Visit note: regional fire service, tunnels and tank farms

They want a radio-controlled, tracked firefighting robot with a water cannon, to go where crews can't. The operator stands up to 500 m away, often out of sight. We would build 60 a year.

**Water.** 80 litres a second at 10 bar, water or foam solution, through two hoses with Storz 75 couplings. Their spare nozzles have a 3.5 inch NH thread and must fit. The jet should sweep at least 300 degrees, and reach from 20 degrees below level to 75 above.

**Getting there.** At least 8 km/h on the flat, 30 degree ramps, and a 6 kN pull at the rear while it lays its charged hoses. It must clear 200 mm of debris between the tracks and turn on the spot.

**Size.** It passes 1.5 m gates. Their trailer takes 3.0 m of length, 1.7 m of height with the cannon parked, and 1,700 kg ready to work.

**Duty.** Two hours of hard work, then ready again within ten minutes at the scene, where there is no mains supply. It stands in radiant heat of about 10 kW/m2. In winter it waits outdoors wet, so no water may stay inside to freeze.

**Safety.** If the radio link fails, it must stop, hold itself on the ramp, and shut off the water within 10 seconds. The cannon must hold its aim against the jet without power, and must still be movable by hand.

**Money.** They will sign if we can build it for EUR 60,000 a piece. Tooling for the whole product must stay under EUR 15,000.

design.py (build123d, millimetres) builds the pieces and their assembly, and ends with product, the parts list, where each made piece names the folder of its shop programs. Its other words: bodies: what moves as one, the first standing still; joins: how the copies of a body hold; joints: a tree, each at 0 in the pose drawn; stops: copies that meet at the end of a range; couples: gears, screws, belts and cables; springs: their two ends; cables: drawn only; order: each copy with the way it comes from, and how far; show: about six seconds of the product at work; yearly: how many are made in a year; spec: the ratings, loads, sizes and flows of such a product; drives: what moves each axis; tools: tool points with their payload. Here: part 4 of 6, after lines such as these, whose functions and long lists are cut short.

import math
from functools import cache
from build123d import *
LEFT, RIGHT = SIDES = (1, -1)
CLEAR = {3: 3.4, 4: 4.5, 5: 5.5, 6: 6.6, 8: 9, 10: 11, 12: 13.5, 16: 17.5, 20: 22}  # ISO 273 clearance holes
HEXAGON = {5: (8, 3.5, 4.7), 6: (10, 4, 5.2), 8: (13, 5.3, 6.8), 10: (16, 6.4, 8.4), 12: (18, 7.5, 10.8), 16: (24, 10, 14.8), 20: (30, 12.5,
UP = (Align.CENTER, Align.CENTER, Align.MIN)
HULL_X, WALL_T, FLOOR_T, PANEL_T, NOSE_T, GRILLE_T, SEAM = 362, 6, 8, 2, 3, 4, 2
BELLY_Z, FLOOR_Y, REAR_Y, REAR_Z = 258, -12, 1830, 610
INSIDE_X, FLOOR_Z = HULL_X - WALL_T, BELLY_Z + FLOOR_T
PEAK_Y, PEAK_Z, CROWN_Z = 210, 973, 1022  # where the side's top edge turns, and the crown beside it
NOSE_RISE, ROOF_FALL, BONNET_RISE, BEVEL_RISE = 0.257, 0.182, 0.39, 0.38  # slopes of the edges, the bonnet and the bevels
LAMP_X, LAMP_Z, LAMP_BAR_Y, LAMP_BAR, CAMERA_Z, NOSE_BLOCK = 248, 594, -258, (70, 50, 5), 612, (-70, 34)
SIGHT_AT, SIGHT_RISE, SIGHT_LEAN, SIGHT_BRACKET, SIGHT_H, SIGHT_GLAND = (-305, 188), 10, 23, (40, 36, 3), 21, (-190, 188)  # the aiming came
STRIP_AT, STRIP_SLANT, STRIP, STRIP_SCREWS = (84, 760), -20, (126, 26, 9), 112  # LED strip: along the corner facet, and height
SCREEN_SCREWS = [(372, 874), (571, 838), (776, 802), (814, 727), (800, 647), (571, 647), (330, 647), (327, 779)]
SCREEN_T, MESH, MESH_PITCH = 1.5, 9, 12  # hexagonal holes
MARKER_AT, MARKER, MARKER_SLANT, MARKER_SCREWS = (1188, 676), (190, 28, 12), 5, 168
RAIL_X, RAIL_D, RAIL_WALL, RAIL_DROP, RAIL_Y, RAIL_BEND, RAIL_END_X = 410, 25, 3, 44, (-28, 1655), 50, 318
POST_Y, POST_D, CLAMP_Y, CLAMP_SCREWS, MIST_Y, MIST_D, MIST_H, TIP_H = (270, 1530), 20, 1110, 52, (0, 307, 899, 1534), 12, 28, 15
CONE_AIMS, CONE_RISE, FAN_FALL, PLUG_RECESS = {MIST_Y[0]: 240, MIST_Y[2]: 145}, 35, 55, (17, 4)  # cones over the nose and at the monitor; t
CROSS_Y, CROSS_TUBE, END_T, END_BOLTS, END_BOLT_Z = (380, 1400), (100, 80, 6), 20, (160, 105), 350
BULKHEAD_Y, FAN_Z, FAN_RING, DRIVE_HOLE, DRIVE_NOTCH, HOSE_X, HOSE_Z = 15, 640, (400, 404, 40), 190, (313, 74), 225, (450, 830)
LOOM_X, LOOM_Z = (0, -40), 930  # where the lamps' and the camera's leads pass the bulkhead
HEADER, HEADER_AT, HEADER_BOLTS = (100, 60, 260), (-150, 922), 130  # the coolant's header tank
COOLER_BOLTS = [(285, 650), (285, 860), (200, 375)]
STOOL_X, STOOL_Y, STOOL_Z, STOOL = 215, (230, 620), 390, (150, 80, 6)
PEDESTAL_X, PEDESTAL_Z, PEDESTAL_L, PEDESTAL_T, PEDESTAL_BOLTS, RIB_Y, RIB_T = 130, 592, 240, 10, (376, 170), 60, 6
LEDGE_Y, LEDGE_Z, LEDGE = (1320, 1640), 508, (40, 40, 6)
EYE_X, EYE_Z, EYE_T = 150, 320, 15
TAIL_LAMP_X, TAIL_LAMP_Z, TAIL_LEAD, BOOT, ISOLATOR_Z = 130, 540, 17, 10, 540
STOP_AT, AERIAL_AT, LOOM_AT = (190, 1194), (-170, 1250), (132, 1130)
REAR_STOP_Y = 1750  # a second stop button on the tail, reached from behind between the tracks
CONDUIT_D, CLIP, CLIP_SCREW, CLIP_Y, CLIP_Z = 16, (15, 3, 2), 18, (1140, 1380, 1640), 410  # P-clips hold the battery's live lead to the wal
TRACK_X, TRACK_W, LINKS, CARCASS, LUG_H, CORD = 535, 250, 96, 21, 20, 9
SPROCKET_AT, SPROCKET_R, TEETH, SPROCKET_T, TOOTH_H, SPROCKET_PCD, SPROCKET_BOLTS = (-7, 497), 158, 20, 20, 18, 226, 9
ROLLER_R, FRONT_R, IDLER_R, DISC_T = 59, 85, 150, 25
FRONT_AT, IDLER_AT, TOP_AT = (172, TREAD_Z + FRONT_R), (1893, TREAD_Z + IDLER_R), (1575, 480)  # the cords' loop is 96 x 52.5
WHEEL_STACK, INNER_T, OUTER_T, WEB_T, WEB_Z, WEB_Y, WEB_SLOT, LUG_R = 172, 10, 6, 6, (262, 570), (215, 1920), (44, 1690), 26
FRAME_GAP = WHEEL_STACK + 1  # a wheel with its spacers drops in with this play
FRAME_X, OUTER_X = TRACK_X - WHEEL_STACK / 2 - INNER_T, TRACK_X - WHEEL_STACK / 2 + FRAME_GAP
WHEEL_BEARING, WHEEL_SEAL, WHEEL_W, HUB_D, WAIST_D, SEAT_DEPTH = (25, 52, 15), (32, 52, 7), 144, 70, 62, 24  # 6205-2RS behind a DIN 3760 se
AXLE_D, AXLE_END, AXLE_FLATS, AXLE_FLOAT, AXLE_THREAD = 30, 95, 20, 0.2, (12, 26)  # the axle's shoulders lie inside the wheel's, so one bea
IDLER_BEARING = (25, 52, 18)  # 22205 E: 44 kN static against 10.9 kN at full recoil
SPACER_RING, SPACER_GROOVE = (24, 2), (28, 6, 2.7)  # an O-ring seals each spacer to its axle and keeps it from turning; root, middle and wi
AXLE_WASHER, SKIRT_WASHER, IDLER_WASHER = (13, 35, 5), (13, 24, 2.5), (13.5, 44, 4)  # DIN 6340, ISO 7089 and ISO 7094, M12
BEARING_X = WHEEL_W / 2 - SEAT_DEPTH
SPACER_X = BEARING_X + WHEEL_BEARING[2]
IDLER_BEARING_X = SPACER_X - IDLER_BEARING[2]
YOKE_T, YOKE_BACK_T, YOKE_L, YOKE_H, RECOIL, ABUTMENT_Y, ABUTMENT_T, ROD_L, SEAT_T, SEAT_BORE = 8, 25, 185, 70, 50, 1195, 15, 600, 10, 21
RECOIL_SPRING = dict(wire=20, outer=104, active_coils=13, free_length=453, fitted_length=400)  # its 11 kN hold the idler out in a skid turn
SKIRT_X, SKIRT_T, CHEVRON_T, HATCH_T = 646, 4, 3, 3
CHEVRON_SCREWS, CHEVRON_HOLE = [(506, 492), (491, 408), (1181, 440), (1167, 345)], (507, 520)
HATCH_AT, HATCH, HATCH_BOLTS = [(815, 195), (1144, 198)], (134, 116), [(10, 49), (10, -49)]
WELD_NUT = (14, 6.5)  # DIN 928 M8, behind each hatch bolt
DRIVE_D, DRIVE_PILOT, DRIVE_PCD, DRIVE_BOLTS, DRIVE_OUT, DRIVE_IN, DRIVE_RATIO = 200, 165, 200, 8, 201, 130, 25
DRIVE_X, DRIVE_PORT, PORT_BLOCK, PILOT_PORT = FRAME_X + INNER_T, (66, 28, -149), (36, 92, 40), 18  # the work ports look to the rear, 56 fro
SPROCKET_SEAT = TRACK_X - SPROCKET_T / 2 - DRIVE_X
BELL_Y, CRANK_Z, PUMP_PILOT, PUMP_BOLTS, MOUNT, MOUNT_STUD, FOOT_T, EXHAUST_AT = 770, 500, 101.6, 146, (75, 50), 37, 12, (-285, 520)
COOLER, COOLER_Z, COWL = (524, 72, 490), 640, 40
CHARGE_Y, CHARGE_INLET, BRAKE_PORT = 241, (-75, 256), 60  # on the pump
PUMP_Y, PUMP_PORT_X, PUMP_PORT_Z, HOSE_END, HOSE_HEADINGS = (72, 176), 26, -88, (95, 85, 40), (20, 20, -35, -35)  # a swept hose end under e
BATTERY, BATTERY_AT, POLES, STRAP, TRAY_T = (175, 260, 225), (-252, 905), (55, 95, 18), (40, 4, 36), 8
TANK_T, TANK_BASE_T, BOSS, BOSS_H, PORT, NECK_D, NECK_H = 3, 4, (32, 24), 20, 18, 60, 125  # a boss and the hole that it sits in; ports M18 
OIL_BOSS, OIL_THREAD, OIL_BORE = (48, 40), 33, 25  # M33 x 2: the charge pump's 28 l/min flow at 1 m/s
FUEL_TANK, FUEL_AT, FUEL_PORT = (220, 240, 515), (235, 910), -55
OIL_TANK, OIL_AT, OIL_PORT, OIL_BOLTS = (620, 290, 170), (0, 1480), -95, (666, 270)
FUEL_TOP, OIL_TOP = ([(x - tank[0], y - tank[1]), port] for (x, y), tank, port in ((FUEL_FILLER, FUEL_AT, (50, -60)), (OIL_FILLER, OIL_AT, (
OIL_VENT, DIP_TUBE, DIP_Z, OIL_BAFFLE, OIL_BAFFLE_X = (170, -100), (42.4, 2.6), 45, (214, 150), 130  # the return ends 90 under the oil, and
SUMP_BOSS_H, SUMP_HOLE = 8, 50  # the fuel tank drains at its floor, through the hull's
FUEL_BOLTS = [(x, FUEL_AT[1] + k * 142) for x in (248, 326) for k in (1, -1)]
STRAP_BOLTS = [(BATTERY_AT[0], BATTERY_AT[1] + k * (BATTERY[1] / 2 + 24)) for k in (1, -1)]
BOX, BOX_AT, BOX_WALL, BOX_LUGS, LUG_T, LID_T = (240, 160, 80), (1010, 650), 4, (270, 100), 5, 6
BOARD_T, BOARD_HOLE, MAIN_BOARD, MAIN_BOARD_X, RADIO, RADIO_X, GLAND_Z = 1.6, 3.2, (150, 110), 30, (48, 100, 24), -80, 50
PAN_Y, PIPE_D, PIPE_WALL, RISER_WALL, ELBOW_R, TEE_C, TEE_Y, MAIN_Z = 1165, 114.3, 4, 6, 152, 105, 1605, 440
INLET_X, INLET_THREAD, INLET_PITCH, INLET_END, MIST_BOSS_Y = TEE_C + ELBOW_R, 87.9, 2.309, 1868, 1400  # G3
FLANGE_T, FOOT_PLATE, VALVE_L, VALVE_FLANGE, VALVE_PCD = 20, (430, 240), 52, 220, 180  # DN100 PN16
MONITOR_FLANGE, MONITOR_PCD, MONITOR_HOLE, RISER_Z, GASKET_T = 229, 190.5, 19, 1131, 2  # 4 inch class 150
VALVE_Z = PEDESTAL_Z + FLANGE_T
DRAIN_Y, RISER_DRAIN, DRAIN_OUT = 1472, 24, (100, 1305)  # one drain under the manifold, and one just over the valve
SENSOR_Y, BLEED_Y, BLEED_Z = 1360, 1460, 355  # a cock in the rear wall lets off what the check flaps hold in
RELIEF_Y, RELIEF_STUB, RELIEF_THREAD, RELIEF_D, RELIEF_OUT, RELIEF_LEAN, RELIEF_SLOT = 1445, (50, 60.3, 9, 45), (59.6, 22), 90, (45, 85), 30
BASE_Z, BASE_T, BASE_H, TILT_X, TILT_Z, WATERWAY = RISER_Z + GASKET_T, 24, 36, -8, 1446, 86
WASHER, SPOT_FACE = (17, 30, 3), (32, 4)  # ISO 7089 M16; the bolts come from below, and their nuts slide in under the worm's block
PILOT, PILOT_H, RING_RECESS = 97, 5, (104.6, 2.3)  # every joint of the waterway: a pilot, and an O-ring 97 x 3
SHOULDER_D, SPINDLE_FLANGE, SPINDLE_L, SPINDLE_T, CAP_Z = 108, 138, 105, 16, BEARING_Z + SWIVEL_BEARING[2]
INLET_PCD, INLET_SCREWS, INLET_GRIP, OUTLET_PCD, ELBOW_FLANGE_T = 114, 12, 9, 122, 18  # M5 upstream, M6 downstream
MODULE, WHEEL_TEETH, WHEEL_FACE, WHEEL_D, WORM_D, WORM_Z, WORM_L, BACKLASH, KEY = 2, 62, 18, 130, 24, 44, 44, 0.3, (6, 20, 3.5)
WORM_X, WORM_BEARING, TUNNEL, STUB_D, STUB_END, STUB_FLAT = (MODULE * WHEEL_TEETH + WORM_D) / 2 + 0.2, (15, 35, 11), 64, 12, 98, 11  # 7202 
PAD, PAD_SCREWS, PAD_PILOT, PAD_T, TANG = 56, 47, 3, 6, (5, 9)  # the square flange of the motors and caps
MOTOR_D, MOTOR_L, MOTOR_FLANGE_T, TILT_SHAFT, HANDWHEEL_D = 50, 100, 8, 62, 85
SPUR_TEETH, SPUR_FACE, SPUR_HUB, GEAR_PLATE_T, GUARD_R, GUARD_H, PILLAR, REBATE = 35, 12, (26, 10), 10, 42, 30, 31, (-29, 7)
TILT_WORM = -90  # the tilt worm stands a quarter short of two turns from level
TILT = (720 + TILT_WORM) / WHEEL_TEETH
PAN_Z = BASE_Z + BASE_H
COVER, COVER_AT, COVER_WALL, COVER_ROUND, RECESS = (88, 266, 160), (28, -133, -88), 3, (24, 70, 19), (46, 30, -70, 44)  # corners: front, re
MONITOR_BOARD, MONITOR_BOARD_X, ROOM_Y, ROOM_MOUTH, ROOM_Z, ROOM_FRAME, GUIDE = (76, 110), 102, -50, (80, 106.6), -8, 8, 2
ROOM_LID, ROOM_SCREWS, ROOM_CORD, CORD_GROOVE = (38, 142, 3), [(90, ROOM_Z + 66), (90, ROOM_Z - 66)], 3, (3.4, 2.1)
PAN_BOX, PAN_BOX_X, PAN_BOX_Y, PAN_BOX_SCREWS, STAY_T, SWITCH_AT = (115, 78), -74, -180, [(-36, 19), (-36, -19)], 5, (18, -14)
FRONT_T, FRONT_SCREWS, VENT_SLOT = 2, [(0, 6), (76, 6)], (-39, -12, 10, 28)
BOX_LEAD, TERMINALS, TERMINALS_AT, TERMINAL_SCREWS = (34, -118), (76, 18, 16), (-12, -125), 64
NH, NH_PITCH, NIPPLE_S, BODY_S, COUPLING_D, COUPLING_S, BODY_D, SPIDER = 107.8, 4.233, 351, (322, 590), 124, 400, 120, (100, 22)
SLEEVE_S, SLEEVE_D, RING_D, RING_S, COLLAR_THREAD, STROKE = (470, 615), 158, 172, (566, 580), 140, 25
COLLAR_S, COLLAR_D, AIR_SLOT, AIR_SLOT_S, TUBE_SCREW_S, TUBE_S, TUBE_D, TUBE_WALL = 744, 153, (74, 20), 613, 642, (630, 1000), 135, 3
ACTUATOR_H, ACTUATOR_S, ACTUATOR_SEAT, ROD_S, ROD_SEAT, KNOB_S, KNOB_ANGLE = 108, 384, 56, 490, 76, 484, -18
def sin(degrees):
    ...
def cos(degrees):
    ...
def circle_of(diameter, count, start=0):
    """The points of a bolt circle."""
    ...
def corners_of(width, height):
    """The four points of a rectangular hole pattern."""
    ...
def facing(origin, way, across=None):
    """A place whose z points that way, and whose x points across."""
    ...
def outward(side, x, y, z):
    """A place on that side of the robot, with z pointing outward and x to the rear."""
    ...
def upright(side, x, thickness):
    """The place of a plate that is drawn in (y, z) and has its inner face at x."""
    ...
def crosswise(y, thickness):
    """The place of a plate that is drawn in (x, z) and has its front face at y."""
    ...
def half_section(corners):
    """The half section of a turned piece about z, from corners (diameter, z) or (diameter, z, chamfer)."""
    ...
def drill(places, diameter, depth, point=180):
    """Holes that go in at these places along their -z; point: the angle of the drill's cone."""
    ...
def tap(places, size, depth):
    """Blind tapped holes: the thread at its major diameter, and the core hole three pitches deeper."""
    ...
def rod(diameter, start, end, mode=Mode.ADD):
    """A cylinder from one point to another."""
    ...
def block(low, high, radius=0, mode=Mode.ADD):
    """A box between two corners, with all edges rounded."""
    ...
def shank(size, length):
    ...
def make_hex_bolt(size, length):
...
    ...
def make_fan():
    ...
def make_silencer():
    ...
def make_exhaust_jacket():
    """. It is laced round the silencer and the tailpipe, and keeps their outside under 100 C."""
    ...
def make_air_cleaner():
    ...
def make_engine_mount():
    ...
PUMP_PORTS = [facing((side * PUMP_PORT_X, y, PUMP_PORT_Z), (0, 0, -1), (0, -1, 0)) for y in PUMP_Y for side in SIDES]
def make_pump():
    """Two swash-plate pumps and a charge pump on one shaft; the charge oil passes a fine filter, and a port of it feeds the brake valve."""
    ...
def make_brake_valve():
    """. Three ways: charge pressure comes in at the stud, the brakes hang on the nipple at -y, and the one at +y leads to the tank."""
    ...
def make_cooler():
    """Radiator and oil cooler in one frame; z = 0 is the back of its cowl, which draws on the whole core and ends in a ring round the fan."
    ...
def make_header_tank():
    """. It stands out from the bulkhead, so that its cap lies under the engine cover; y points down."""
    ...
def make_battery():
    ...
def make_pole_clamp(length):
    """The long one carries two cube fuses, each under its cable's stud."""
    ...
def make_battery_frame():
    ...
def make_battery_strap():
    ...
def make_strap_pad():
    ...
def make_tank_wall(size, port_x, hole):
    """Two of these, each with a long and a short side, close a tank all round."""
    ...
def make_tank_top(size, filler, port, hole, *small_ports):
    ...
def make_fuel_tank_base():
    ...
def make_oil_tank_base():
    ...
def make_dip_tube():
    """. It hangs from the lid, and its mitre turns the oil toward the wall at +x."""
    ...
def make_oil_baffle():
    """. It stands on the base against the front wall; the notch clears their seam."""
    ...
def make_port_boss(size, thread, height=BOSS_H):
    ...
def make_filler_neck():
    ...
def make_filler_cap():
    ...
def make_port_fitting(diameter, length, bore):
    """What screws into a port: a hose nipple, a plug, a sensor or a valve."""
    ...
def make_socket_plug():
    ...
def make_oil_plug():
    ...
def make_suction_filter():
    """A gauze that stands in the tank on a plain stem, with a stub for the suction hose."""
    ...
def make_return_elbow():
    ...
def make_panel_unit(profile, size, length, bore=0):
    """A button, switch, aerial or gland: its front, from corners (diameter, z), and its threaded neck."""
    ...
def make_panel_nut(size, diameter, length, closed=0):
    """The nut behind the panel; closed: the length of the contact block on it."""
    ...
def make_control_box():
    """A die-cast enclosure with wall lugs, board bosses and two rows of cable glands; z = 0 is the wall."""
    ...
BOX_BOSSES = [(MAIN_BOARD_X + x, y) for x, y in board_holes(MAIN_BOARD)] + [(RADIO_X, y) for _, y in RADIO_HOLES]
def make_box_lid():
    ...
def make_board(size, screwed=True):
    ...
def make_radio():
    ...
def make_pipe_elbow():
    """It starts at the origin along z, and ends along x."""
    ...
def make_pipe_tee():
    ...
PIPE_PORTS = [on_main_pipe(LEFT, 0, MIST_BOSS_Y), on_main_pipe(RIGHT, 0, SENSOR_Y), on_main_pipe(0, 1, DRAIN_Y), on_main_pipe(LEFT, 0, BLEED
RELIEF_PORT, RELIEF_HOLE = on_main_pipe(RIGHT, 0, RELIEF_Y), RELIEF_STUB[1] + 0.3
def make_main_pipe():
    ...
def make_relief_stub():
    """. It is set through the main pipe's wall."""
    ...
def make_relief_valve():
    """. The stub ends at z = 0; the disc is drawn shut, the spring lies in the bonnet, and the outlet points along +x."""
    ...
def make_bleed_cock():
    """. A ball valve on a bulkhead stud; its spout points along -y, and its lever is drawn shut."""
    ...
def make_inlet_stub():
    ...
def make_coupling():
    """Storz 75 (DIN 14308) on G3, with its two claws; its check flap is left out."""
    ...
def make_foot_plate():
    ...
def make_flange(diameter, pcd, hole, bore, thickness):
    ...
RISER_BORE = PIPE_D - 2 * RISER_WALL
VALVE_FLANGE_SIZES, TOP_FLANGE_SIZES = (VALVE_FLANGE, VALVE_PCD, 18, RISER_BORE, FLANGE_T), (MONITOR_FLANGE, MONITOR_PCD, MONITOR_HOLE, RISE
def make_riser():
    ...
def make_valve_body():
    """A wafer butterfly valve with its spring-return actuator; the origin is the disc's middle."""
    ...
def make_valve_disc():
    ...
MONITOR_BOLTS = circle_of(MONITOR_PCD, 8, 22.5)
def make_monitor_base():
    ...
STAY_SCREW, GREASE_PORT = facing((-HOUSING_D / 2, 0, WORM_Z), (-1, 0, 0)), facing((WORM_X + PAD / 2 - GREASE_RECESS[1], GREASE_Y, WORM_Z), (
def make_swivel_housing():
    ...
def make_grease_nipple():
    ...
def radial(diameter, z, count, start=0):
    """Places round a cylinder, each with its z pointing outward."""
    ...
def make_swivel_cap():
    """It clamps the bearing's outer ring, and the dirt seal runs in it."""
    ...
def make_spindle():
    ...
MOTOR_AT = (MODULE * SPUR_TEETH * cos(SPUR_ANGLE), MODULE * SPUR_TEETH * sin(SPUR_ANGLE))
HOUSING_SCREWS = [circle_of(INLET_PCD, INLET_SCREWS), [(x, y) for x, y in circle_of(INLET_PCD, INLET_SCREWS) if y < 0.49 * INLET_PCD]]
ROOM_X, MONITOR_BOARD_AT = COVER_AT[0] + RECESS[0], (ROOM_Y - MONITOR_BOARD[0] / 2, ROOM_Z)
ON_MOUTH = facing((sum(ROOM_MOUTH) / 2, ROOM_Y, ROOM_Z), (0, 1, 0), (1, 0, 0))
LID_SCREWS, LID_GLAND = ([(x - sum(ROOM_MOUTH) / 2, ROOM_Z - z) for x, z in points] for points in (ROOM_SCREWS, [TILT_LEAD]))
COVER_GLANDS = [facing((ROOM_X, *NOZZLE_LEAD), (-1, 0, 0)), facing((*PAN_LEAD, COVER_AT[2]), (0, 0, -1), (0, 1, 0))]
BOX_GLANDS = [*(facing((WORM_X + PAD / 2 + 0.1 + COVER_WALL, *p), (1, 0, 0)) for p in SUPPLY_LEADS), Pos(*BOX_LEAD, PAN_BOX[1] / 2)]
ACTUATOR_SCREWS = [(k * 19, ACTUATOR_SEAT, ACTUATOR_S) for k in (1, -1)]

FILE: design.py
@cache
def make_pattern_sleeve():
    (s0, s1), (r0, r1), bore = SLEEVE_S, RING_S, BODY_D + 0.2
    with BuildPart() as sleeve:
        revolve(half_section([(bore, s0, 1.5), (SLEEVE_D - 12, s0), (SLEEVE_D, s0 + 6), (SLEEVE_D, r0), (RING_D, r0, 2), (RING_D, r1, 3), (COLLAR_THREAD - 3.2, r1), (COLLAR_THREAD - 3.2, r1 + 4), (COLLAR_THREAD, r1 + 4),
                              (COLLAR_THREAD, r1 + 16, 1.4), (126, r1 + 16), (126, s1, 0.5), (bore, s1, 0.5)]), Axis.Z)
        block((-40, ROD_SEAT, s0), (40, 90, ROD_S + 11), mode=Mode.SUBTRACT)
        tap([facing((0, ROD_SEAT, ROD_S), (0, 1, 0))], 6, 9.5)
        tap(radial(SLEEVE_D, KNOB_S, 1, KNOB_ANGLE), 8, 11)
    return sleeve.part

@cache
def make_foam_collar():
    s0, bore = RING_S[1], TUBE_D + 0.3
    with BuildPart() as collar:
        revolve(half_section([(COLLAR_THREAD, s0), (COLLAR_D, s0, 0.5), (COLLAR_D, COLLAR_S - 30), (COLLAR_D - 5, COLLAR_S, 1), (bore, COLLAR_S, 0.8), (bore, TUBE_S[0]), (bore - 4, TUBE_S[0]), (bore - 4, TUBE_S[0] - 4),
                              (COLLAR_THREAD - 3, TUBE_S[0] - 4), (COLLAR_THREAD - 3, s0 + 21), (COLLAR_THREAD + 1, s0 + 21), (COLLAR_THREAD + 1, s0 + 16), (COLLAR_THREAD, s0 + 16)]), Axis.Z)
        for plane in (Plane.XZ, Plane.YZ):
            with BuildSketch(plane), Locations((0, AIR_SLOT_S)):
                SlotOverall(*AIR_SLOT)
            extrude(amount=COLLAR_D, both=True, mode=Mode.SUBTRACT)
        drill(radial(COLLAR_D, TUBE_SCREW_S, 6), 5, 12)  # M5
    return collar.part


@cache
def make_foam_tube():
    (s0, s1), bore = TUBE_S, TUBE_D - 2 * TUBE_WALL
    with BuildPart() as tube:
        revolve(half_section([(bore, s0), (TUBE_D, s0), (TUBE_D, s1, 0.5), (bore, s1, 0.5)]), Axis.Z)
        drill(radial(TUBE_D, TUBE_SCREW_S, 6), CLEAR[5], TUBE_WALL + 1)  # the tips of the collar's screws stand in these
    return tube.part


@cache
def make_actuator_case():
    h, s = ACTUATOR_H, ACTUATOR_S
    with BuildPart() as case:
        rod(27, (0, h, s - 50), (0, h, s + 58))
        block((-26, ACTUATOR_SEAT, s - 11), (26, ACTUATOR_SEAT + 8, s + 11), 1)
        block((-9, ACTUATOR_SEAT + 4, s - 10), (9, h, s + 10))
        block((-24, h - 26, s - 82), (24, h + 28, s - 36), 16)  # gearbox
        rod(30, (0, h + 10, s - 50), (0, h + 44, s - 38))  # motor
        rod(13, (0, h - 4, s - 94), (0, h - 4, s - 70))  # hand override
        rod(20, (0, h, s + 10), (0, h, s + 18 + STROKE), Mode.SUBTRACT)
        rod(14.1, (0, h, s + 20), (0, h, s + 60), Mode.SUBTRACT)
        drill([facing((x, y + 8, z), (0, 1, 0)) for x, y, z in ACTUATOR_SCREWS], CLEAR[5], 8)
    return case.part


@cache
def make_actuator_rod():
    h, s = ACTUATOR_H, ACTUATOR_S
    with BuildPart() as ram:
        rod(19.9, (0, h, s + 10 + STROKE), (0, h, s + 18 + STROKE))
        rod(14, (0, h, s + 12 + STROKE), (0, h, ROD_S))
        block((-12, ROD_SEAT, ROD_S - 11), (12, h + 9, ROD_S + 11))
        drill([facing((0, h + 9, ROD_S), (0, 1, 0))], CLEAR[6], 50)
        drill([facing((0, h + 9, ROD_S), (0, 1, 0))], 11, h + 9 - ROD_SEAT - 32)
    return ram.part


@cache
def make_ball_knob():
    with BuildPart() as knob:
        shank(8, 9)
        Cylinder(7, 12, align=UP)
        with Locations((0, 0, 21)):
            Sphere(15)
    return knob.part


@cache
def make_tapping_screw():
    with BuildPart() as screw:
        revolve(half_section([(0, -9.5), (0.6, -9.5), (2.9, -7.2), (2.9, 0), (5.5, 0), (5.5, 1.4), (3.6, 2.4), (0, 2.4)]), Axis.Z)
    return screw.part


def on_axle(side, at, x=0):
    """A place on a wheel's axis, x outward from the track's middle."""
    return outward(side, TRACK_X + x, *at)


def both_ends(side, at, x):
    """The two places x from the track's middle, each looking away from it."""
    return [on_axle(side, at, x), on_axle(side, at, -x) * Rot(180, 0, 0)]


def idler_ends(side):
    """The outer and the inner end of the idler's axle."""
    return [both_ends(side, IDLER_AT, x)[k] for k, x in enumerate(reversed(IDLER_AXLE))]


def on_drive(side, z=0, turned=False):
    return outward(side, DRIVE_X + z, *SPROCKET_AT) * Rot(0, 0, side * sprocket_phase() * turned)


def on_tensioner(side, y):
    """A place on the tension rod, with z to the rear."""
    return facing((side * TRACK_X, y, IDLER_AT[1]), (0, 1, 0), (1, 0, 0))


def on_stem(side, y, heading=0):
    """The top of a mist nozzle; the heading is the left rail's, from straight outward toward the rear."""
    return on_rail(side, y) * Pos(0, 0, RAIL_D / 2 + MIST_H) * Rot(0, 0, 90 + side * (heading - 90))


YOKE_Y, SPRING_Y = IDLER_AT[0] - YOKE_L, ABUTMENT_Y + ABUTMENT_T + SEAT_T
SEAT_Y, NUT_H = SPRING_Y + RECOIL_SPRING["fitted_length"], HEXAGON[20][2]
# On the rod: the stop nut that sets the track's tension, behind the rear hatch, and the nut that sets the spring, each with its lock nut; the yoke's lock nut.
ROD_NUTS = [ABUTMENT_Y - NUT_H, ABUTMENT_Y - 2 * NUT_H, SEAT_Y + SEAT_T, SEAT_Y + SEAT_T + NUT_H, YOKE_Y - NUT_H]

ENGINE = Pos(0, BELL_Y, CRANK_Z)
ON_PLUS, ON_MINUS = (Pos(*BATTERY_AT, FLOOR_Z) * Pos(POLES[0], k * POLES[1], BATTERY[2]) for k in (1, -1))
ON_BOX = facing((-INSIDE_X, *BOX_AT), (1, 0, 0), (0, 1, 0))
TANKS = [(Pos(*FUEL_AT, FLOOR_Z + TANK_BASE_T), FUEL_TANK, FUEL_PORT, FUEL_TOP), (Pos(*OIL_AT, LEDGE_Z + TANK_BASE_T), OIL_TANK, OIL_PORT, OIL_TOP)]
TANK_PORTS = [place for at, size, x, top in TANKS for place in (*(at * Rot(0, 0, a) * facing((x, -size[1] / 2, 45), (0, -1, 0)) for a in (0, 180)), at * Pos(*top[1], size[2] + TANK_T))]
FILLERS = [at * Pos(*top[0], size[2] + TANK_T) for at, size, _, top in TANKS]
MAIN_PIPE = facing((0, PAN_Y + ELBOW_R, MAIN_Z), (0, 1, 0), (1, 0, 0))
MAIN_PORTS, ON_BLEED = [MAIN_PIPE * port for port in PIPE_PORTS], facing((0, REAR_Y, BLEED_Z), (0, 1, 0), (-1, 0, 0))
RELIEF = MAIN_PIPE * RELIEF_PORT * Pos(0, 0, RELIEF_STUB[3]) * Rot(0, 0, 90 - RELIEF_LEAN)
FUEL_SUMP, OIL_LID = facing((*FUEL_AT, FLOOR_Z), (0, 0, -1)), TANKS[1][0] * Pos(0, 0, OIL_TANK[2])
VENT_PORT = OIL_LID * Pos(*OIL_VENT, TANK_T)
HOSE_ELBOWS = [ENGINE * port * Rot(0, 0, -heading) for port, heading in zip(PUMP_PORTS, HOSE_HEADINGS)]
HOSE_UNIONS = [on_drive(s) * port for s in SIDES for port in MOTOR_PORTS]
CLIPS = [facing((-INSIDE_X, *p), (1, 0, 0), (0, 0, -1)) for p in CLIP_SCREWS]
BEVEL_UP = -bevel_plane(RIGHT).z_dir
ON_BEVEL = facing(bevel_plane(RIGHT).intersect(Axis((*SIGHT_AT, 0), (0, 0, 1))), BEVEL_UP, BEVEL_UP.cross(Vector(0, -cos(SIGHT_RISE), sin(SIGHT_RISE))))
SIGHT = ON_BEVEL * SIGHT_SEAT
DRAINS = [MAIN_PORTS[2], facing((0, PAN_Y + PIPE_D / 2, VALVE_Z + VALVE_L + FLANGE_T + RISER_DRAIN), (0, 1, 0))]
ON_BRAKE_PORT, ON_HEADER = ENGINE * facing((BRAKE_PORT, CHARGE_Y, 0), (1, 0, 0), (0, 1, 0)), facing((HEADER_AT[0], BULKHEAD_Y + WALL_T, HEADER_AT[1]), (0, 1, 0), (1, 0, 0))
STOPS = [on_roof(*STOP_AT), on_tail(REAR_STOP_Y)]
ON_REAR = facing((0, REAR_Y, ISOLATOR_Z), (0, 1, 0))
STOP_FRONT = ((29.5, 0), (29.5, 11), (18, 11), (18, 20), (40, 20, 1), (40, 30), (34, 36), (20, 39))
AERIAL_FRONT, ISOLATOR_FRONT, GLAND_FRONT = ((70, 0), (66, 14), (40, 24)), ((46, 0), (46, 14, 2), (16, 14), (16, 30), (52, 34), (52, 44, 3)), ((32, 0), (32, 6), (26, 6), (26, 10), (30, 10), (30, 24), (24, 30))

BASE, CROSSING = Pos(0, PAN_Y, BASE_Z), Pos(0, PAN_Y, TILT_Z)
SWIVELS = [Pos(0, PAN_Y, PAN_Z), facing((TILT_X, PAN_Y, TILT_Z), (-1, 0, 0), (0, 1, 0))]
SPINDLES = [SWIVELS[0], SWIVELS[1] * Rot(0, 0, TILT)]
WORMS = [swivel * facing((WORM_X, 0, WORM_Z), (0, way, 0), (-1, 0, 0)) for swivel, way in zip(SWIVELS, (1, -1))]
WORMS[1] *= Rot(0, 0, TILT_WORM)
PAN_ELBOW = facing((0, PAN_Y, PAN_Z + SPINDLE_L), (0, -1, 0), (1, 0, 0))
BARREL_WAY, BARREL_UP = Vector(0, -cos(TILT), sin(TILT)), Vector(0, sin(TILT), cos(TILT))
LOOP_ELBOW, BARREL = CROSSING * facing((0, 0, 0), BARREL_UP, (-1, 0, 0)), CROSSING * facing((0, 0, 0), BARREL_WAY, (1, 0, 0))
GEAR_PLATE = Pos(TILT_X - WORM_Z, PAN_Y + WORM_X, TILT_Z + TUNNEL)
MOTORS = [WORMS[0] * Pos(0, 0, -TUNNEL) * Rot(180, 0, 0), GEAR_PLATE * Pos(*MOTOR_AT) * facing((0, 0, 0), (0, 0, -1), (1, 0, 0))]
WORM_CAPS = [WORMS[0] * Pos(0, 0, TUNNEL), WORMS[1] * Pos(0, 0, -TUNNEL) * Rot(180, 0, 0)]
SPURS = [GEAR_PLATE * Pos(x, y, GEAR_PLATE_T + 2) * Rot(0, 0, turn - 90) for (x, y), turn in (((0, 0), TILT_WORM), (MOTOR_AT, -TILT_WORM))]
HANDWHEELS = [WORMS[0] * Pos(0, 0, STUB_END - 20), GEAR_PLATE * Pos(*MOTOR_AT, TILT_SHAFT - 20)]
ON_PAN_BOX = Pos(0, PAN_Y, PAN_Z + WORM_Z)
ON_TERMINALS = ON_PAN_BOX * Pos(*TERMINALS_AT, COVER_WALL - PAN_BOX[1] / 2)
ON_NOSE_BLOCK = Pos(NOSE_BLOCK[0], LAMP_BAR_Y + NOSE_BLOCK[1], LAMP_Z - LAMP_BAR[0] / 2 + LAMP_BAR[2])
ON_FRONT = ON_PAN_BOX * crosswise(PAN_BOX_Y, FRONT_T)
ON_SWITCH, ON_LID = ON_FRONT * Pos(*SWITCH_AT, FRONT_T), CROSSING * ON_MOUTH
ON_MONITOR_BOARD = CROSSING * facing((MONITOR_BOARD_X, *MONITOR_BOARD_AT), (-1, 0, 0), (0, -1, 0))
LEAD_GLANDS = [*(ON_PAN_BOX * p for p in BOX_GLANDS[:2]), CROSSING * COVER_GLANDS[0], ON_LID * Pos(*LID_GLAND[0], ROOM_LID[2]), Pos(*SIGHT_GLAND, CROWN_Z + NOSE_T)]
PAN_GLANDS = [ON_PAN_BOX * BOX_GLANDS[2], CROSSING * COVER_GLANDS[1]]
STUB_SEALS = [WORM_CAPS[0] * Pos(0, 0, PAD_T), GEAR_PLATE * Pos(0, 0, GEAR_PLATE_T), GEAR_PLATE * Pos(*MOTOR_AT, GEAR_PLATE_T + GUARD_H)]
SWITCH_FRONT = ((28, 0), (28, 2), (17, 3), (15, 18, 2))

if __name__ == "__main__":
    assembly = Compound(children=[
        # hull frame
        *[upright(s, INSIDE_X, WALL_T) * make_side_wall() for s in SIDES],  # Side wall
        Pos(0, 0, BELLY_Z) * make_floor(),  # Floor-1
        *[Pos(*p, BELLY_Z - HATCH_T) * make_belly_hatch() for p in BELLY_HATCHES],  # Belly hatch
        *[facing((*p, BELLY_Z - HATCH_T), (0, 0, -1)) * make_button_screw(8, 12) for p in BELLY_BOLTS],  # Belly screw
        crosswise(REAR_Y - WALL_T, WALL_T) * make_rear_wall(),  # Rear wall-1
        crosswise(BULKHEAD_Y, WALL_T) * make_bulkhead(),  # Bulkhead-1
        *[crosswise(BULKHEAD_Y, WALL_T) * Pos(x, LOOM_Z) * make_grommet() for x in LOOM_X],  # Grommet
        *[Pos(0, y, FLOOR_Z + CROSS_TUBE[1] / 2) * make_cross_tube() for y in CROSS_Y],  # Cross tube
        *[upright(s, FRAME_X - END_T, END_T) * Pos(y, END_BOLT_Z) * make_end_plate() for s in SIDES for y in CROSS_Y],  # End plate
        *[Pos(s * STOOL_X, y, STOOL_Z) * make_engine_stool() for s in SIDES for y in STOOL_Y],  # Engine stool
        *[Pos(s * STOOL_X, y, STOOL_Z - STOOL[2] - HEXAGON[12][2]) * make_nut(12) for s in SIDES for y in STOOL_Y],  # Stool nut
        *[Pos(0, PAN_Y, PEDESTAL_Z) * Rot(0, 0, a) * make_pedestal_cheek() for a in (0, 180)],  # Pedestal cheek
        *[Pos(x, PAN_Y + y, PEDESTAL_Z - PEDESTAL_T - HEXAGON[16][2]) * make_nut(16) for x, y in corners_of(*PEDESTAL_BOLTS)],  # Pedestal nut
        *[Pos(0, PAN_Y, 0) * Rot(0, 0, a) * crosswise(y - RIB_T / 2, RIB_T) * make_pedestal_rib() for a in (0, 180) for y in (-RIB_Y, RIB_Y)],  # Pedestal rib
        *[facing((s * INSIDE_X, sum(LEDGE_Y) / 2, LEDGE_Z), (0, 0, -1), (0, -s, 0)) * make_tank_ledge() for s in SIDES],  # Tank ledge
        *[upright(s, EYE_X, EYE_T) * Pos(REAR_Y, EYE_Z) * make_towing_eye() for s in SIDES],  # Towing eye
        # nose
        *[upright(s, HULL_X, NOSE_T) * make_cheek() for s in SIDES],  # Cheek
        Location() * make_grille(),  # Grille-1
        Location() * make_bonnet(),  # Bonnet-1
        *[Location(bevel_plane(s)) * make_bevel() for s in SIDES],  # Bevel
        Pos(0, LAMP_BAR_Y, LAMP_Z - LAMP_BAR[0] / 2) * make_lamp_bar(),  # Lamp bar-1
        *[facing((s * LAMP_X, LAMP_BAR_Y, LAMP_Z), (0, -1, 0)) * make_round_lamp(50, 74) for s in SIDES],  # Headlamp
        facing((0, LAMP_BAR_Y, CAMERA_Z), (0, -1, 0)) * make_round_lamp(38, 54),  # Camera-1
        ON_BEVEL * make_camera_bracket(),  # Camera bracket-1
        SIGHT * make_round_lamp(38, 54),  # Camera-2
        *[facing((x, LAMP_BAR_Y + LAMP_BAR[2], z), (0, 1, 0)) * make_hex_bolt(8, 16) for x, z in ((LAMP_X, LAMP_Z), (-LAMP_X, LAMP_Z), (0, CAMERA_Z))],  # Lamp bolt
        *[strip_place(s) * make_led_lamp(STRIP, STRIP_SCREWS, 6) for s in SIDES],  # LED strip
        *[strip_place(s) * Pos(k * STRIP_SCREWS / 2, 0, STRIP[2] - 4) * make_cap_screw(4, 10) for s in SIDES for k in (1, -1)],  # Strip screw
        *[outward(s, HULL_X + NOSE_T, *p) * make_button_screw(6, 10) for s in SIDES for p in CHEEK_SCREWS],  # Cheek screw
        # skin
        *[upright(s, HULL_X, PANEL_T) * make_side_panel() for s in SIDES],  # Side panel
        *[upright(s, HULL_X - SCREEN_T, SCREEN_T) * make_screen() for s in SIDES],  # Screen
        *[outward(s, HULL_X + PANEL_T, *p) * make_button_screw(5, 10) for s in SIDES for p in SCREEN_SCREWS],  # Screen screw
        *[outward(s, HULL_X - SCREEN_T - HEXAGON[5][2], *p) * make_nut(5) for s in SIDES for p in SCREEN_SCREWS],  # Screen nut
        *[upright(s, HULL_X, PANEL_T) * make_rear_panel() for s in SIDES],  # Rear panel
        *[outward(s, HULL_X + PANEL_T, *MARKER_AT) * Rot(0, 0, s * MARKER_SLANT) * make_led_lamp(MARKER, MARKER_SCREWS, 6) for s in SIDES],  # Marker lamp
        *[outward(s, HULL_X + PANEL_T + MARKER[2] - 4, *p) * make_cap_screw(4, 16) for s in SIDES for p in MARKER_HOLES],  # Marker screw
        *[outward(s, HULL_X + PANEL_T, *p) * make_button_screw(6, 8) for s in SIDES for p in SIDE_SCREWS + REAR_SCREWS],  # Panel screw
        Location() * make_engine_cover(),  # Engine cover-1
        Location() * make_rear_deck(),  # Rear deck-1
        Location() * make_tail(),  # Tail-1
        *[outward(s, HULL_X + PANEL_T, *p) * make_button_screw(6, 8) for s in SIDES for p in COVER_SCREWS + DECK_SCREWS + TAIL_SCREWS],  # Roof screw
        *[facing((s * TAIL_LAMP_X, REAR_Y, TAIL_LAMP_Z), (0, 1, 0), (1, 0, 0)) * make_round_lamp(64, 36, TAIL_LEAD) for s in SIDES],  # Tail lamp
        *[facing((s * TAIL_LAMP_X, REAR_Y - WALL_T, TAIL_LAMP_Z), (0, -1, 0)) * make_hex_bolt(8, 16) for s in SIDES],  # Lamp bolt
        SIGHT * Pos(0, 0, -SIGHT_BRACKET[2]) * Rot(180, 0, 0) * make_hex_bolt(8, 16),  # Lamp bolt-6
        # spray rails
        Location() * make_spray_rail(LEFT),  # Left spray rail-1
        Location() * make_spray_rail(RIGHT),  # Right spray rail-1
        *[facing(rail_path(s)[0], (0, -1, -NOSE_RISE)) * make_rail_plug() for s in SIDES],  # Rail plug
        *[facing(rail_path(s)[-1], (-s, 0, 0)) * make_hose_tail() for s in SIDES],  # Hose tail
        *[outward(s, HULL_X + PANEL_T, *p) * make_rail_post() for s in SIDES for p in POST_BOLTS],  # Rail post
        *[outward(s, INSIDE_X, *p) * Rot(180, 0, 0) * make_hex_bolt(8, 20) for s in SIDES for p in POST_BOLTS],  # Post bolt
        *[on_rail(s, y) * Pos(0, 0, RAIL_D / 2) * make_mist_nozzle() for s in SIDES for y in MIST_Y],  # Mist nozzle
        *[on_stem(s, y, heading) * make_spray_tip() for s in SIDES for y, heading in CONE_AIMS.items()],  # Spray tip
        *[on_stem(s, y) * make_track_spray_tip() for s in SIDES for y in MIST_Y if y not in CONE_AIMS],  # Track spray tip
        *[outward(s, RAIL_X, *below_edge(RAIL_DROP, CLAMP_Y)[0]) * Rot(0, 0, -s * ROOF_ANGLE) * make_pipe_clamp(HULL_X + PANEL_T - RAIL_X, 0) for s in SIDES],  # Clamp foot
        *[outward(s, RAIL_X, *below_edge(RAIL_DROP, CLAMP_Y)[0]) * Rot(0, 0, -s * ROOF_ANGLE) * make_pipe_clamp(0, 19) for s in SIDES],  # Clamp cap
        *[outward(s, RAIL_X + 19, *p) * make_cap_screw(6, 75) for s in SIDES for p in CLAMP_BOLTS],  # Clamp screw
        # track units
        *[upright(s, FRAME_X, INNER_T) * make_inner_plate() for s in SIDES],  # Inner frame plate
        *[upright(s, OUTER_X, OUTER_T) * make_outer_plate() for s in SIDES],  # Outer frame plate
        *[upright(s, DRIVE_X, FRAME_GAP) * make_frame_web() for s in SIDES],  # Frame web
        upright(LEFT, DRIVE_X, FRAME_GAP) * Pos(*SPROCKET_AT) * make_drive_brace(LEFT),  # Left drive brace-1
        upright(RIGHT, DRIVE_X, FRAME_GAP) * Pos(*SPROCKET_AT) * make_drive_brace(RIGHT),  # Right drive brace-1
        *[Pos(s * (DRIVE_X + FRAME_GAP / 2), 0, IDLER_AT[1]) * crosswise(ABUTMENT_Y, ABUTMENT_T) * make_abutment() for s in SIDES],  # Abutment
        *[outward(s, DRIVE_X, *p) * make_hex_bolt(16, 30) for s in SIDES for p in FRAME_BOLTS],  # Frame bolt
        *[on_axle(s, p) * make_roller() for s in SIDES for p in ROLLERS_AT],  # Roller
        *[on_axle(s, FRONT_AT) * make_wheel_hub(BEARING_X) for s in SIDES],  # Wheel hub
        *[on_axle(s, IDLER_AT) * make_wheel_hub(IDLER_BEARING_X) for s in SIDES],  # Idler hub
        *[on_axle(s, FRONT_AT, -DISC_T / 2) * make_wheel_disc(FRONT_R) for s in SIDES],  # Front wheel
        *[on_axle(s, IDLER_AT, -DISC_T / 2) * make_wheel_disc(IDLER_R) for s in SIDES],  # Idler wheel
        *[on_axle(s, p, -AXLE_FLOAT) * make_axle(AXLE_END, AXLE_END, BEARING_X) for s in SIDES for p in AXLES_AT],  # Axle
        *[on_axle(s, IDLER_AT) * Rot(0, 0, 90) * make_axle(*IDLER_AXLE, IDLER_BEARING_X) for s in SIDES],  # Idler axle
        *[end * make_inner_ring(*WHEEL_BEARING) for s in SIDES for p in AXLES_AT for end in both_ends(s, p, BEARING_X)],  # Wheel bearing inner ring
        *[end * make_outer_ring(*WHEEL_BEARING) for s in SIDES for p in AXLES_AT for end in both_ends(s, p, BEARING_X)],  # Wheel bearing outer ring
        *[end * make_inner_ring(*IDLER_BEARING) for s in SIDES for end in both_ends(s, IDLER_AT, IDLER_BEARING_X)],  # Idler bearing inner ring
        *[end * make_outer_ring(*IDLER_BEARING) for s in SIDES for end in both_ends(s, IDLER_AT, IDLER_BEARING_X)],  # Idler bearing outer ring
        *[end * make_shaft_seal(*WHEEL_SEAL) for s in SIDES for p in (*AXLES_AT, IDLER_AT) for end in both_ends(s, p, WHEEL_W / 2 - 1 - WHEEL_SEAL[2])],  # Wheel seal
        *[end * make_sleeve(*AXLE_SPACER) for s in SIDES for p in AXLES_AT for end in both_ends(s, p, SPACER_X)],  # Axle spacer
        *[end * make_sleeve(*IDLER_SPACER) for s in SIDES for end in both_ends(s, IDLER_AT, SPACER_X)],  # Idler spacer
        *[end * make_o_ring(*SPACER_RING) for s in SIDES for p in (*AXLES_AT, IDLER_AT) for end in both_ends(s, p, SPACER_X + SPACER_GROOVE[1])],  # Spacer seal
        *[outward(s, FRAME_X - AXLE_WASHER[2], *p) * make_ring(*AXLE_WASHER) for s in SIDES for p in AXLES_AT],  # Axle washer
        *[outward(s, FRAME_X - AXLE_WASHER[2], *p) * Rot(180, 0, 0) * make_hex_bolt(12, 25) for s in SIDES for p in AXLES_AT],  # Inner axle bolt
        *[end * make_ring(*IDLER_WASHER) for s in SIDES for end in idler_ends(s)],  # Idler washer
        *[end * Pos(0, 0, IDLER_WASHER[2]) * make_hex_bolt(12, 25) for s in SIDES for end in idler_ends(s)],  # Idler bolt

        *[Pos(s * TRACK_X, *IDLER_AT) * upright(k, YOKE_W / 2 - YOKE_T, YOKE_T) * make_yoke_fork() for s in SIDES for k in SIDES],  # Yoke fork
        *[on_tensioner(s, YOKE_Y) * make_yoke_back() for s in SIDES],  # Yoke back
        *[on_tensioner(s, YOKE_Y + YOKE_BACK_T) * make_threaded_rod() for s in SIDES],  # Tension rod
        *[on_tensioner(s, y) * make_nut(20) for s in SIDES for y in ROD_NUTS],  # Tension nut
        *[on_tensioner(s, y) * Rot(a, 0, 0) * make_spring_seat() for s in SIDES for y, a in ((SPRING_Y, 0), (SEAT_Y, 180))],  # Spring seat
        *[on_tensioner(s, SPRING_Y) * make_recoil_spring() for s in SIDES],  # Recoil spring
        *[on_drive(s) * make_drive_housing() for s in SIDES],  # Travel motor housing
        *[on_drive(s) * make_drive_rotor() for s in SIDES],  # Travel motor rotor
        *[on_drive(s, z) * make_ring(120, 164.9, 22) for s in SIDES for z in (34, 86)],  # Travel drive bearing
        *[on_drive(s, 112) * Pos(x, y) * make_drive_planet() for s in SIDES for x, y in circle_of(98, 3)],  # Travel drive planet
        *[on_drive(s) * make_drive_first_stage() for s in SIDES],  # Travel drive first stage
        *[on_drive(s, 0, True) * make_drive_case() for s in SIDES],  # Travel drive case
        *[p * make_hose_union() for p in HOSE_UNIONS],  # Hose union
        *[on_drive(s, -INNER_T) * facing((x, y, 0), (0, 0, -1)) * make_hex_bolt(12, 25) for s in SIDES for x, y in circle_of(DRIVE_PCD, DRIVE_BOLTS, 22.5)],  # Drive bolt
        *[on_drive(s, SPROCKET_SEAT, True) * make_sprocket() for s in SIDES],  # Sprocket
        *[on_drive(s, SPROCKET_SEAT + SPROCKET_T, True) * Pos(x, y) * make_hex_bolt(12, 40) for s in SIDES for x, y in circle_of(SPROCKET_PCD, SPROCKET_BOLTS)],  # Sprocket bolt
        *[Location(Plane.YZ.offset(s * TRACK_X)) * make_track() for s in SIDES],  # Track
        *[outward(s, AXLE_OUT, *p) * make_sleeve(*SKIRT_SPACER) for s in SIDES for p in AXLES_AT[:5]],  # Skirt spacer
        *[upright(s, SKIRT_X, SKIRT_T) * make_skirt() for s in SIDES],  # Skirt
        *[outward(s, SKIRT_X - WELD_NUT[1], y + dy, z + dz) * make_weld_nut() for s in SIDES for y, z in HATCH_AT for dy, dz in HATCH_BOLTS],  # Hatch nut
        *[outward(s, SKIRT_X + SKIRT_T, *p) * make_ring(*SKIRT_WASHER) for s in SIDES for p in AXLES_AT[:5]],  # Skirt washer
        *[outward(s, SKIRT_X + SKIRT_T + SKIRT_WASHER[2], *p) * make_hex_bolt(12, 45) for s in SIDES for p in AXLES_AT[:5]],  # Skirt bolt
        *[outward(s, OUTER_X + OUTER_T, *p) * make_sleeve(*PANEL_SPACER) for s in SIDES for p in CHEVRON_SCREWS],  # Panel spacer
        *[upright(s, SKIRT_X, CHEVRON_T) * make_chevron_panel() for s in SIDES],  # Chevron panel
        *[outward(s, SKIRT_X + CHEVRON_T, *p) * make_button_screw(6, 30) for s in SIDES for p in CHEVRON_SCREWS],  # Chevron screw
        *[upright(s, SKIRT_X + SKIRT_T, HATCH_T) * Pos(*p) * make_hatch() for s in SIDES for p in HATCH_AT],  # Hatch
        *[outward(s, SKIRT_X + SKIRT_T + HATCH_T, y + dy, z + dz) * make_hex_bolt(8, 16) for s in SIDES for y, z in HATCH_AT for dy, dz in HATCH_BOLTS],  # Hatch bolt
        # water pipes
        Pos(0, PAN_Y, PEDESTAL_Z) * make_foot_plate(),  # Foot plate-1
        facing((0, PAN_Y, PEDESTAL_Z), (0, 0, -1), (0, 1, 0)) * make_pipe_elbow(),  # Pipe elbow-1
        *[facing((s * TEE_C, TEE_Y, MAIN_Z), (s, 0, 0), (0, 1, 0)) * make_pipe_elbow() for s in SIDES],  # Pipe elbow
        MAIN_PIPE * make_main_pipe(),  # Main pipe-1
        Pos(0, TEE_Y, MAIN_Z) * make_pipe_tee(),  # Pipe tee-1
        *[facing((s * INLET_X, TEE_Y + ELBOW_R, MAIN_Z), (0, 1, 0)) * make_inlet_stub() for s in SIDES],  # Inlet stub
        *[facing((s * INLET_X, INLET_END, MAIN_Z), (0, 1, 0), (1, 0, 0)) * make_coupling() for s in SIDES],  # Hose coupling
        *[p * make_port_boss(BOSS, PORT) for p in MAIN_PORTS],  # Pipe boss
        MAIN_PIPE * RELIEF_PORT * make_relief_stub(),  # Relief stub-1
        RELIEF * make_relief_valve(),  # Relief valve-1
        MAIN_PORTS[3] * Pos(0, 0, BOSS_H) * make_port_fitting(13, 18, 8),  # Bleed nipple-1
        ON_BLEED * make_bleed_cock(),  # Bleed cock-1
        ON_BLEED * Pos(0, 0, -WALL_T) * make_panel_nut(PORT, 24, 6),  # Bleed cock nut-1
        DRAINS[1] * make_port_boss(BOSS, PORT),  # Riser boss-1
        *[p * Pos(0, 0, BOSS_H) * make_port_fitting(20, 22, 8) for p in DRAINS],  # Drain valve
        MAIN_PORTS[0] * Pos(0, 0, BOSS_H) * make_port_fitting(46, 70, 8),  # Mist valve-1
        MAIN_PORTS[1] * Pos(0, 0, BOSS_H) * make_port_fitting(22, 48, 0),  # Pressure sensor-1
        *[Pos(x, PAN_Y + y, VALVE_Z) * make_hex_bolt(16, 50) for x, y in corners_of(*PEDESTAL_BOLTS)],  # Pedestal bolt
        Pos(0, PAN_Y, VALVE_Z + VALVE_L / 2) * make_valve_body(),  # Water valve body-1
        Pos(0, PAN_Y, VALVE_Z + VALVE_L / 2) * Rot(0, 90, 0) * make_valve_disc(),  # Water valve disc-1
        Pos(0, PAN_Y, VALVE_Z + VALVE_L) * make_flange(*VALVE_FLANGE_SIZES),  # Valve flange-1
        Pos(0, PAN_Y, VALVE_Z + VALVE_L + FLANGE_T) * make_riser(),  # Riser-1
        Pos(0, PAN_Y, RISER_Z - FLANGE_T) * make_flange(*TOP_FLANGE_SIZES),  # Top flange-1
        *[Pos(x, PAN_Y + y, VALVE_Z + VALVE_L + FLANGE_T) * make_hex_bolt(16, 90) for x, y in circle_of(VALVE_PCD, 8, 22.5)],  # Valve bolt
        # engine bay
        *[Pos(s * STOOL_X, y, STOOL_Z) * make_engine_mount() for s in SIDES for y in STOOL_Y],  # Engine mount
        ENGINE * make_engine(),  # Engine-1
        ENGINE * facing((0, -705, FAN_Z - CRANK_Z), (0, -1, 0)) * make_fan(),  # Engine fan-1
        ENGINE * make_silencer(),  # Silencer-1
        ENGINE * make_exhaust_jacket(),  # Exhaust jacket-1
        ENGINE * make_air_cleaner(),  # Air cleaner-1
        *[Pos(s * STOOL_X, y, STOOL_Z + MOUNT[1] + FOOT_T) * make_hex_bolt(12, 25) for s in SIDES for y in STOOL_Y],  # Engine bolt
        ENGINE * make_pump(),  # Tandem pump-1
        *[ENGINE * facing((s * PUMP_BOLTS / 2, 16, 0), (0, 1, 0)) * make_hex_bolt(12, 35) for s in SIDES],  # Pump bolt
        ON_BRAKE_PORT * make_brake_valve(),  # Brake valve-1
        *[p * make_hose_elbow() for p in HOSE_ELBOWS],  # Hose elbow
        crosswise(BULKHEAD_Y, 0) * Pos(0, COOLER_Z) * make_cooler(),  # Cooler-1
        *[facing((s * x, BULKHEAD_Y - 5, z), (0, -1, 0)) * make_hex_bolt(6, 12) for s in SIDES for x, z in COOLER_BOLTS],  # Cooler bolt
        ON_HEADER * make_header_tank(),  # Header tank-1
        *[ON_HEADER * Pos(k * HEADER_BOLTS / 2, 0, 5) * make_hex_bolt(6, 12) for k in (1, -1)],  # Cooler bolt
        Pos(*BATTERY_AT, FLOOR_Z) * make_battery(),  # Battery-1
        ON_PLUS * make_pole_clamp(40),  # Battery fuse-1
        ON_MINUS * make_pole_clamp(28),  # Pole clamp-1
        Pos(*BATTERY_AT, FLOOR_Z) * make_battery_frame(),  # Battery frame-1
        Pos(*BATTERY_AT, FLOOR_Z + TRAY_T) * make_battery_strap(),  # Battery strap-1
        Pos(*BATTERY_AT, FLOOR_Z + BATTERY[2]) * make_strap_pad(),  # Strap pad-1
        *[Pos(*p, FLOOR_Z + TRAY_T + STRAP[1]) * make_hex_bolt(8, 20) for p in STRAP_BOLTS],  # Strap bolt
        *[p * make_p_clip() for p in CLIPS],  # Lead clip
        *[p * Pos(0, 0, CLIP[2]) * make_button_screw(6, 8) for p in CLIPS],  # Clip screw
        Pos(*FUEL_AT, FLOOR_Z) * make_fuel_tank_base(),  # Fuel tank base-1
        *[TANKS[0][0] * Rot(0, 0, a) * make_tank_wall(FUEL_TANK, FUEL_PORT, BOSS[1]) for a in (0, 180)],  # Fuel tank wall
        TANKS[0][0] * Pos(0, 0, FUEL_TANK[2]) * make_tank_top(FUEL_TANK, *FUEL_TOP, BOSS[1]),  # Fuel tank top-1
        *[Pos(*p, FLOOR_Z + TANK_BASE_T) * make_hex_bolt(8, 12) for p in FUEL_BOLTS],  # Fuel tank bolt
        Pos(*OIL_AT, LEDGE_Z) * make_oil_tank_base(),  # Oil tank base-1
        *[TANKS[1][0] * Rot(0, 0, a) * make_tank_wall(OIL_TANK, OIL_PORT, OIL_BOSS[1]) for a in (0, 180)],  # Oil tank wall
        OIL_LID * make_tank_top(OIL_TANK, *OIL_TOP, OIL_BOSS[1], OIL_VENT),  # Oil tank top-1
        OIL_LID * Pos(*OIL_TOP[1]) * make_dip_tube(),  # Dip tube-1
        TANKS[1][0] * Pos(0, -OIL_TANK[1] / 2 + TANK_T) * upright(LEFT, OIL_BAFFLE_X, TANK_T) * make_oil_baffle(),  # Oil baffle-1
        *[TANKS[1][0] * Pos(x, y) * make_hex_bolt(6, 10) for x, y in corners_of(*OIL_BOLTS)],  # Oil tank bolt
        *[p * make_port_boss(BOSS, PORT) for p in (*TANK_PORTS[:3], VENT_PORT)],  # Tank boss
        FUEL_SUMP * make_port_boss(BOSS, PORT, SUMP_BOSS_H),  # Drain boss-1
        *[p * make_port_boss(OIL_BOSS, OIL_THREAD) for p in TANK_PORTS[3:]],  # Oil boss
        *[p * make_filler_neck() for p in FILLERS],  # Filler neck
        *[p * Pos(0, 0, NECK_H) * make_filler_cap() for p in FILLERS],  # Filler cap
        *[p * Pos(0, 0, BOSS_H) * make_port_fitting(18, 18, 11) for p in (TANK_PORTS[0], TANK_PORTS[2], VENT_PORT)],  # Hose nipple
        TANK_PORTS[3] * Pos(0, 0, BOSS_H) * make_suction_filter(),  # Suction filter-1
        TANK_PORTS[5] * Pos(0, 0, BOSS_H) * make_return_elbow(),  # Return elbow-1
        TANK_PORTS[1] * Pos(0, 0, BOSS_H) * make_port_fitting(22, 24, 0),  # Fuel level sensor-1
        FUEL_SUMP * Pos(0, 0, SUMP_BOSS_H) * make_socket_plug(),  # Drain plug-1
        TANK_PORTS[4] * Pos(0, 0, BOSS_H) * make_oil_plug(),  # Oil plug-1
        # electrics
        ON_BOX * make_control_box(),  # Control box-1
        ON_BOX * Pos(MAIN_BOARD_X, 0, 15) * make_board(MAIN_BOARD),  # Vehicle board-1
        ON_BOX * Pos(RADIO_X, 0, 15) * make_radio(),  # Radio-1
        *[ON_BOX * Pos(x, y, 15 + BOARD_T) * make_cap_screw(3, 8) for x, y in BOX_BOSSES],  # Board screw
        ON_BOX * Pos(0, 0, BOX[2]) * make_box_lid(),  # Control box lid-1
        *[ON_BOX * Pos(x, y, BOX[2] + LID_T) * make_cap_screw(4, 16) for x, y in corners_of(BOX[0] - 16, BOX[1] - 16)],  # Lid screw
        *[ON_BOX * Pos(x, y, LUG_T) * make_cap_screw(5, 10) for x, y in corners_of(*BOX_LUGS)],  # Box screw
        *[p * make_panel_unit(STOP_FRONT, 22, 12) for p in STOPS],  # Stop button
        *[p * Pos(0, 0, -PANEL_T) * make_panel_nut(22, 30, 12, 32) for p in STOPS],  # Stop button contacts
        on_roof(*AERIAL_AT) * make_panel_unit(AERIAL_FRONT, 16, 12),  # Aerial-1
        on_roof(*AERIAL_AT) * Pos(0, 0, -PANEL_T) * make_panel_nut(16, 22, 6),  # Aerial nut-1
        on_roof(*LOOM_AT) * make_panel_unit(GLAND_FRONT, 25, 10, 18),  # Deck gland-1
        on_roof(*LOOM_AT) * Pos(0, 0, -PANEL_T) * make_panel_nut(25, 32, 6),  # Deck gland nut-1
        ON_REAR * make_panel_unit(ISOLATOR_FRONT, 22, 16),  # Isolator-1
        ON_REAR * Pos(0, 0, -WALL_T) * make_panel_nut(22, 44, 14, 30),  # Isolator contacts-1
        # monitor
        Pos(0, PAN_Y, RISER_Z) * make_flange(MONITOR_FLANGE, MONITOR_PCD, MONITOR_HOLE, RISER_BORE, GASKET_T),  # Flange gasket-1
        BASE * make_monitor_base(),  # Monitor base-1
        *[BASE * Pos(x, y, z) * make_ring(*WASHER) for z in (BASE_T - SPOT_FACE[1], -GASKET_T - FLANGE_T - WASHER[2]) for x, y in MONITOR_BOLTS],  # Monitor washer
        *[BASE * facing((x, y, -GASKET_T - FLANGE_T - WASHER[2]), (0, 0, -1)) * make_hex_bolt(16, 65) for x, y in MONITOR_BOLTS],  # Monitor bolt
        *[BASE * Pos(x, y, BASE_T - SPOT_FACE[1] + WASHER[2]) * make_nut(16) for x, y in MONITOR_BOLTS],  # Monitor nut
        *[p * make_swivel_housing() for p in SWIVELS],  # Swivel housing
        *[p * Pos(x, y, INLET_GRIP) * make_cap_screw(5, 20) for p, screws in zip(SWIVELS, HOUSING_SCREWS) for x, y in screws],  # Housing screw
        *[p * GREASE_PORT * make_grease_nipple() for p in SWIVELS],  # Grease nipple
        *[p * Pos(0, 0, z + RING_RECESS[1] / 2) * make_o_ring(PILOT, 3) for p in SWIVELS for z in (0, SPINDLE_L)],  # Joint seal
        *[p * make_swivel_cap() for p in SWIVELS],  # Swivel cap
        *[p * make_spindle() for p in SPINDLES],  # Spindle
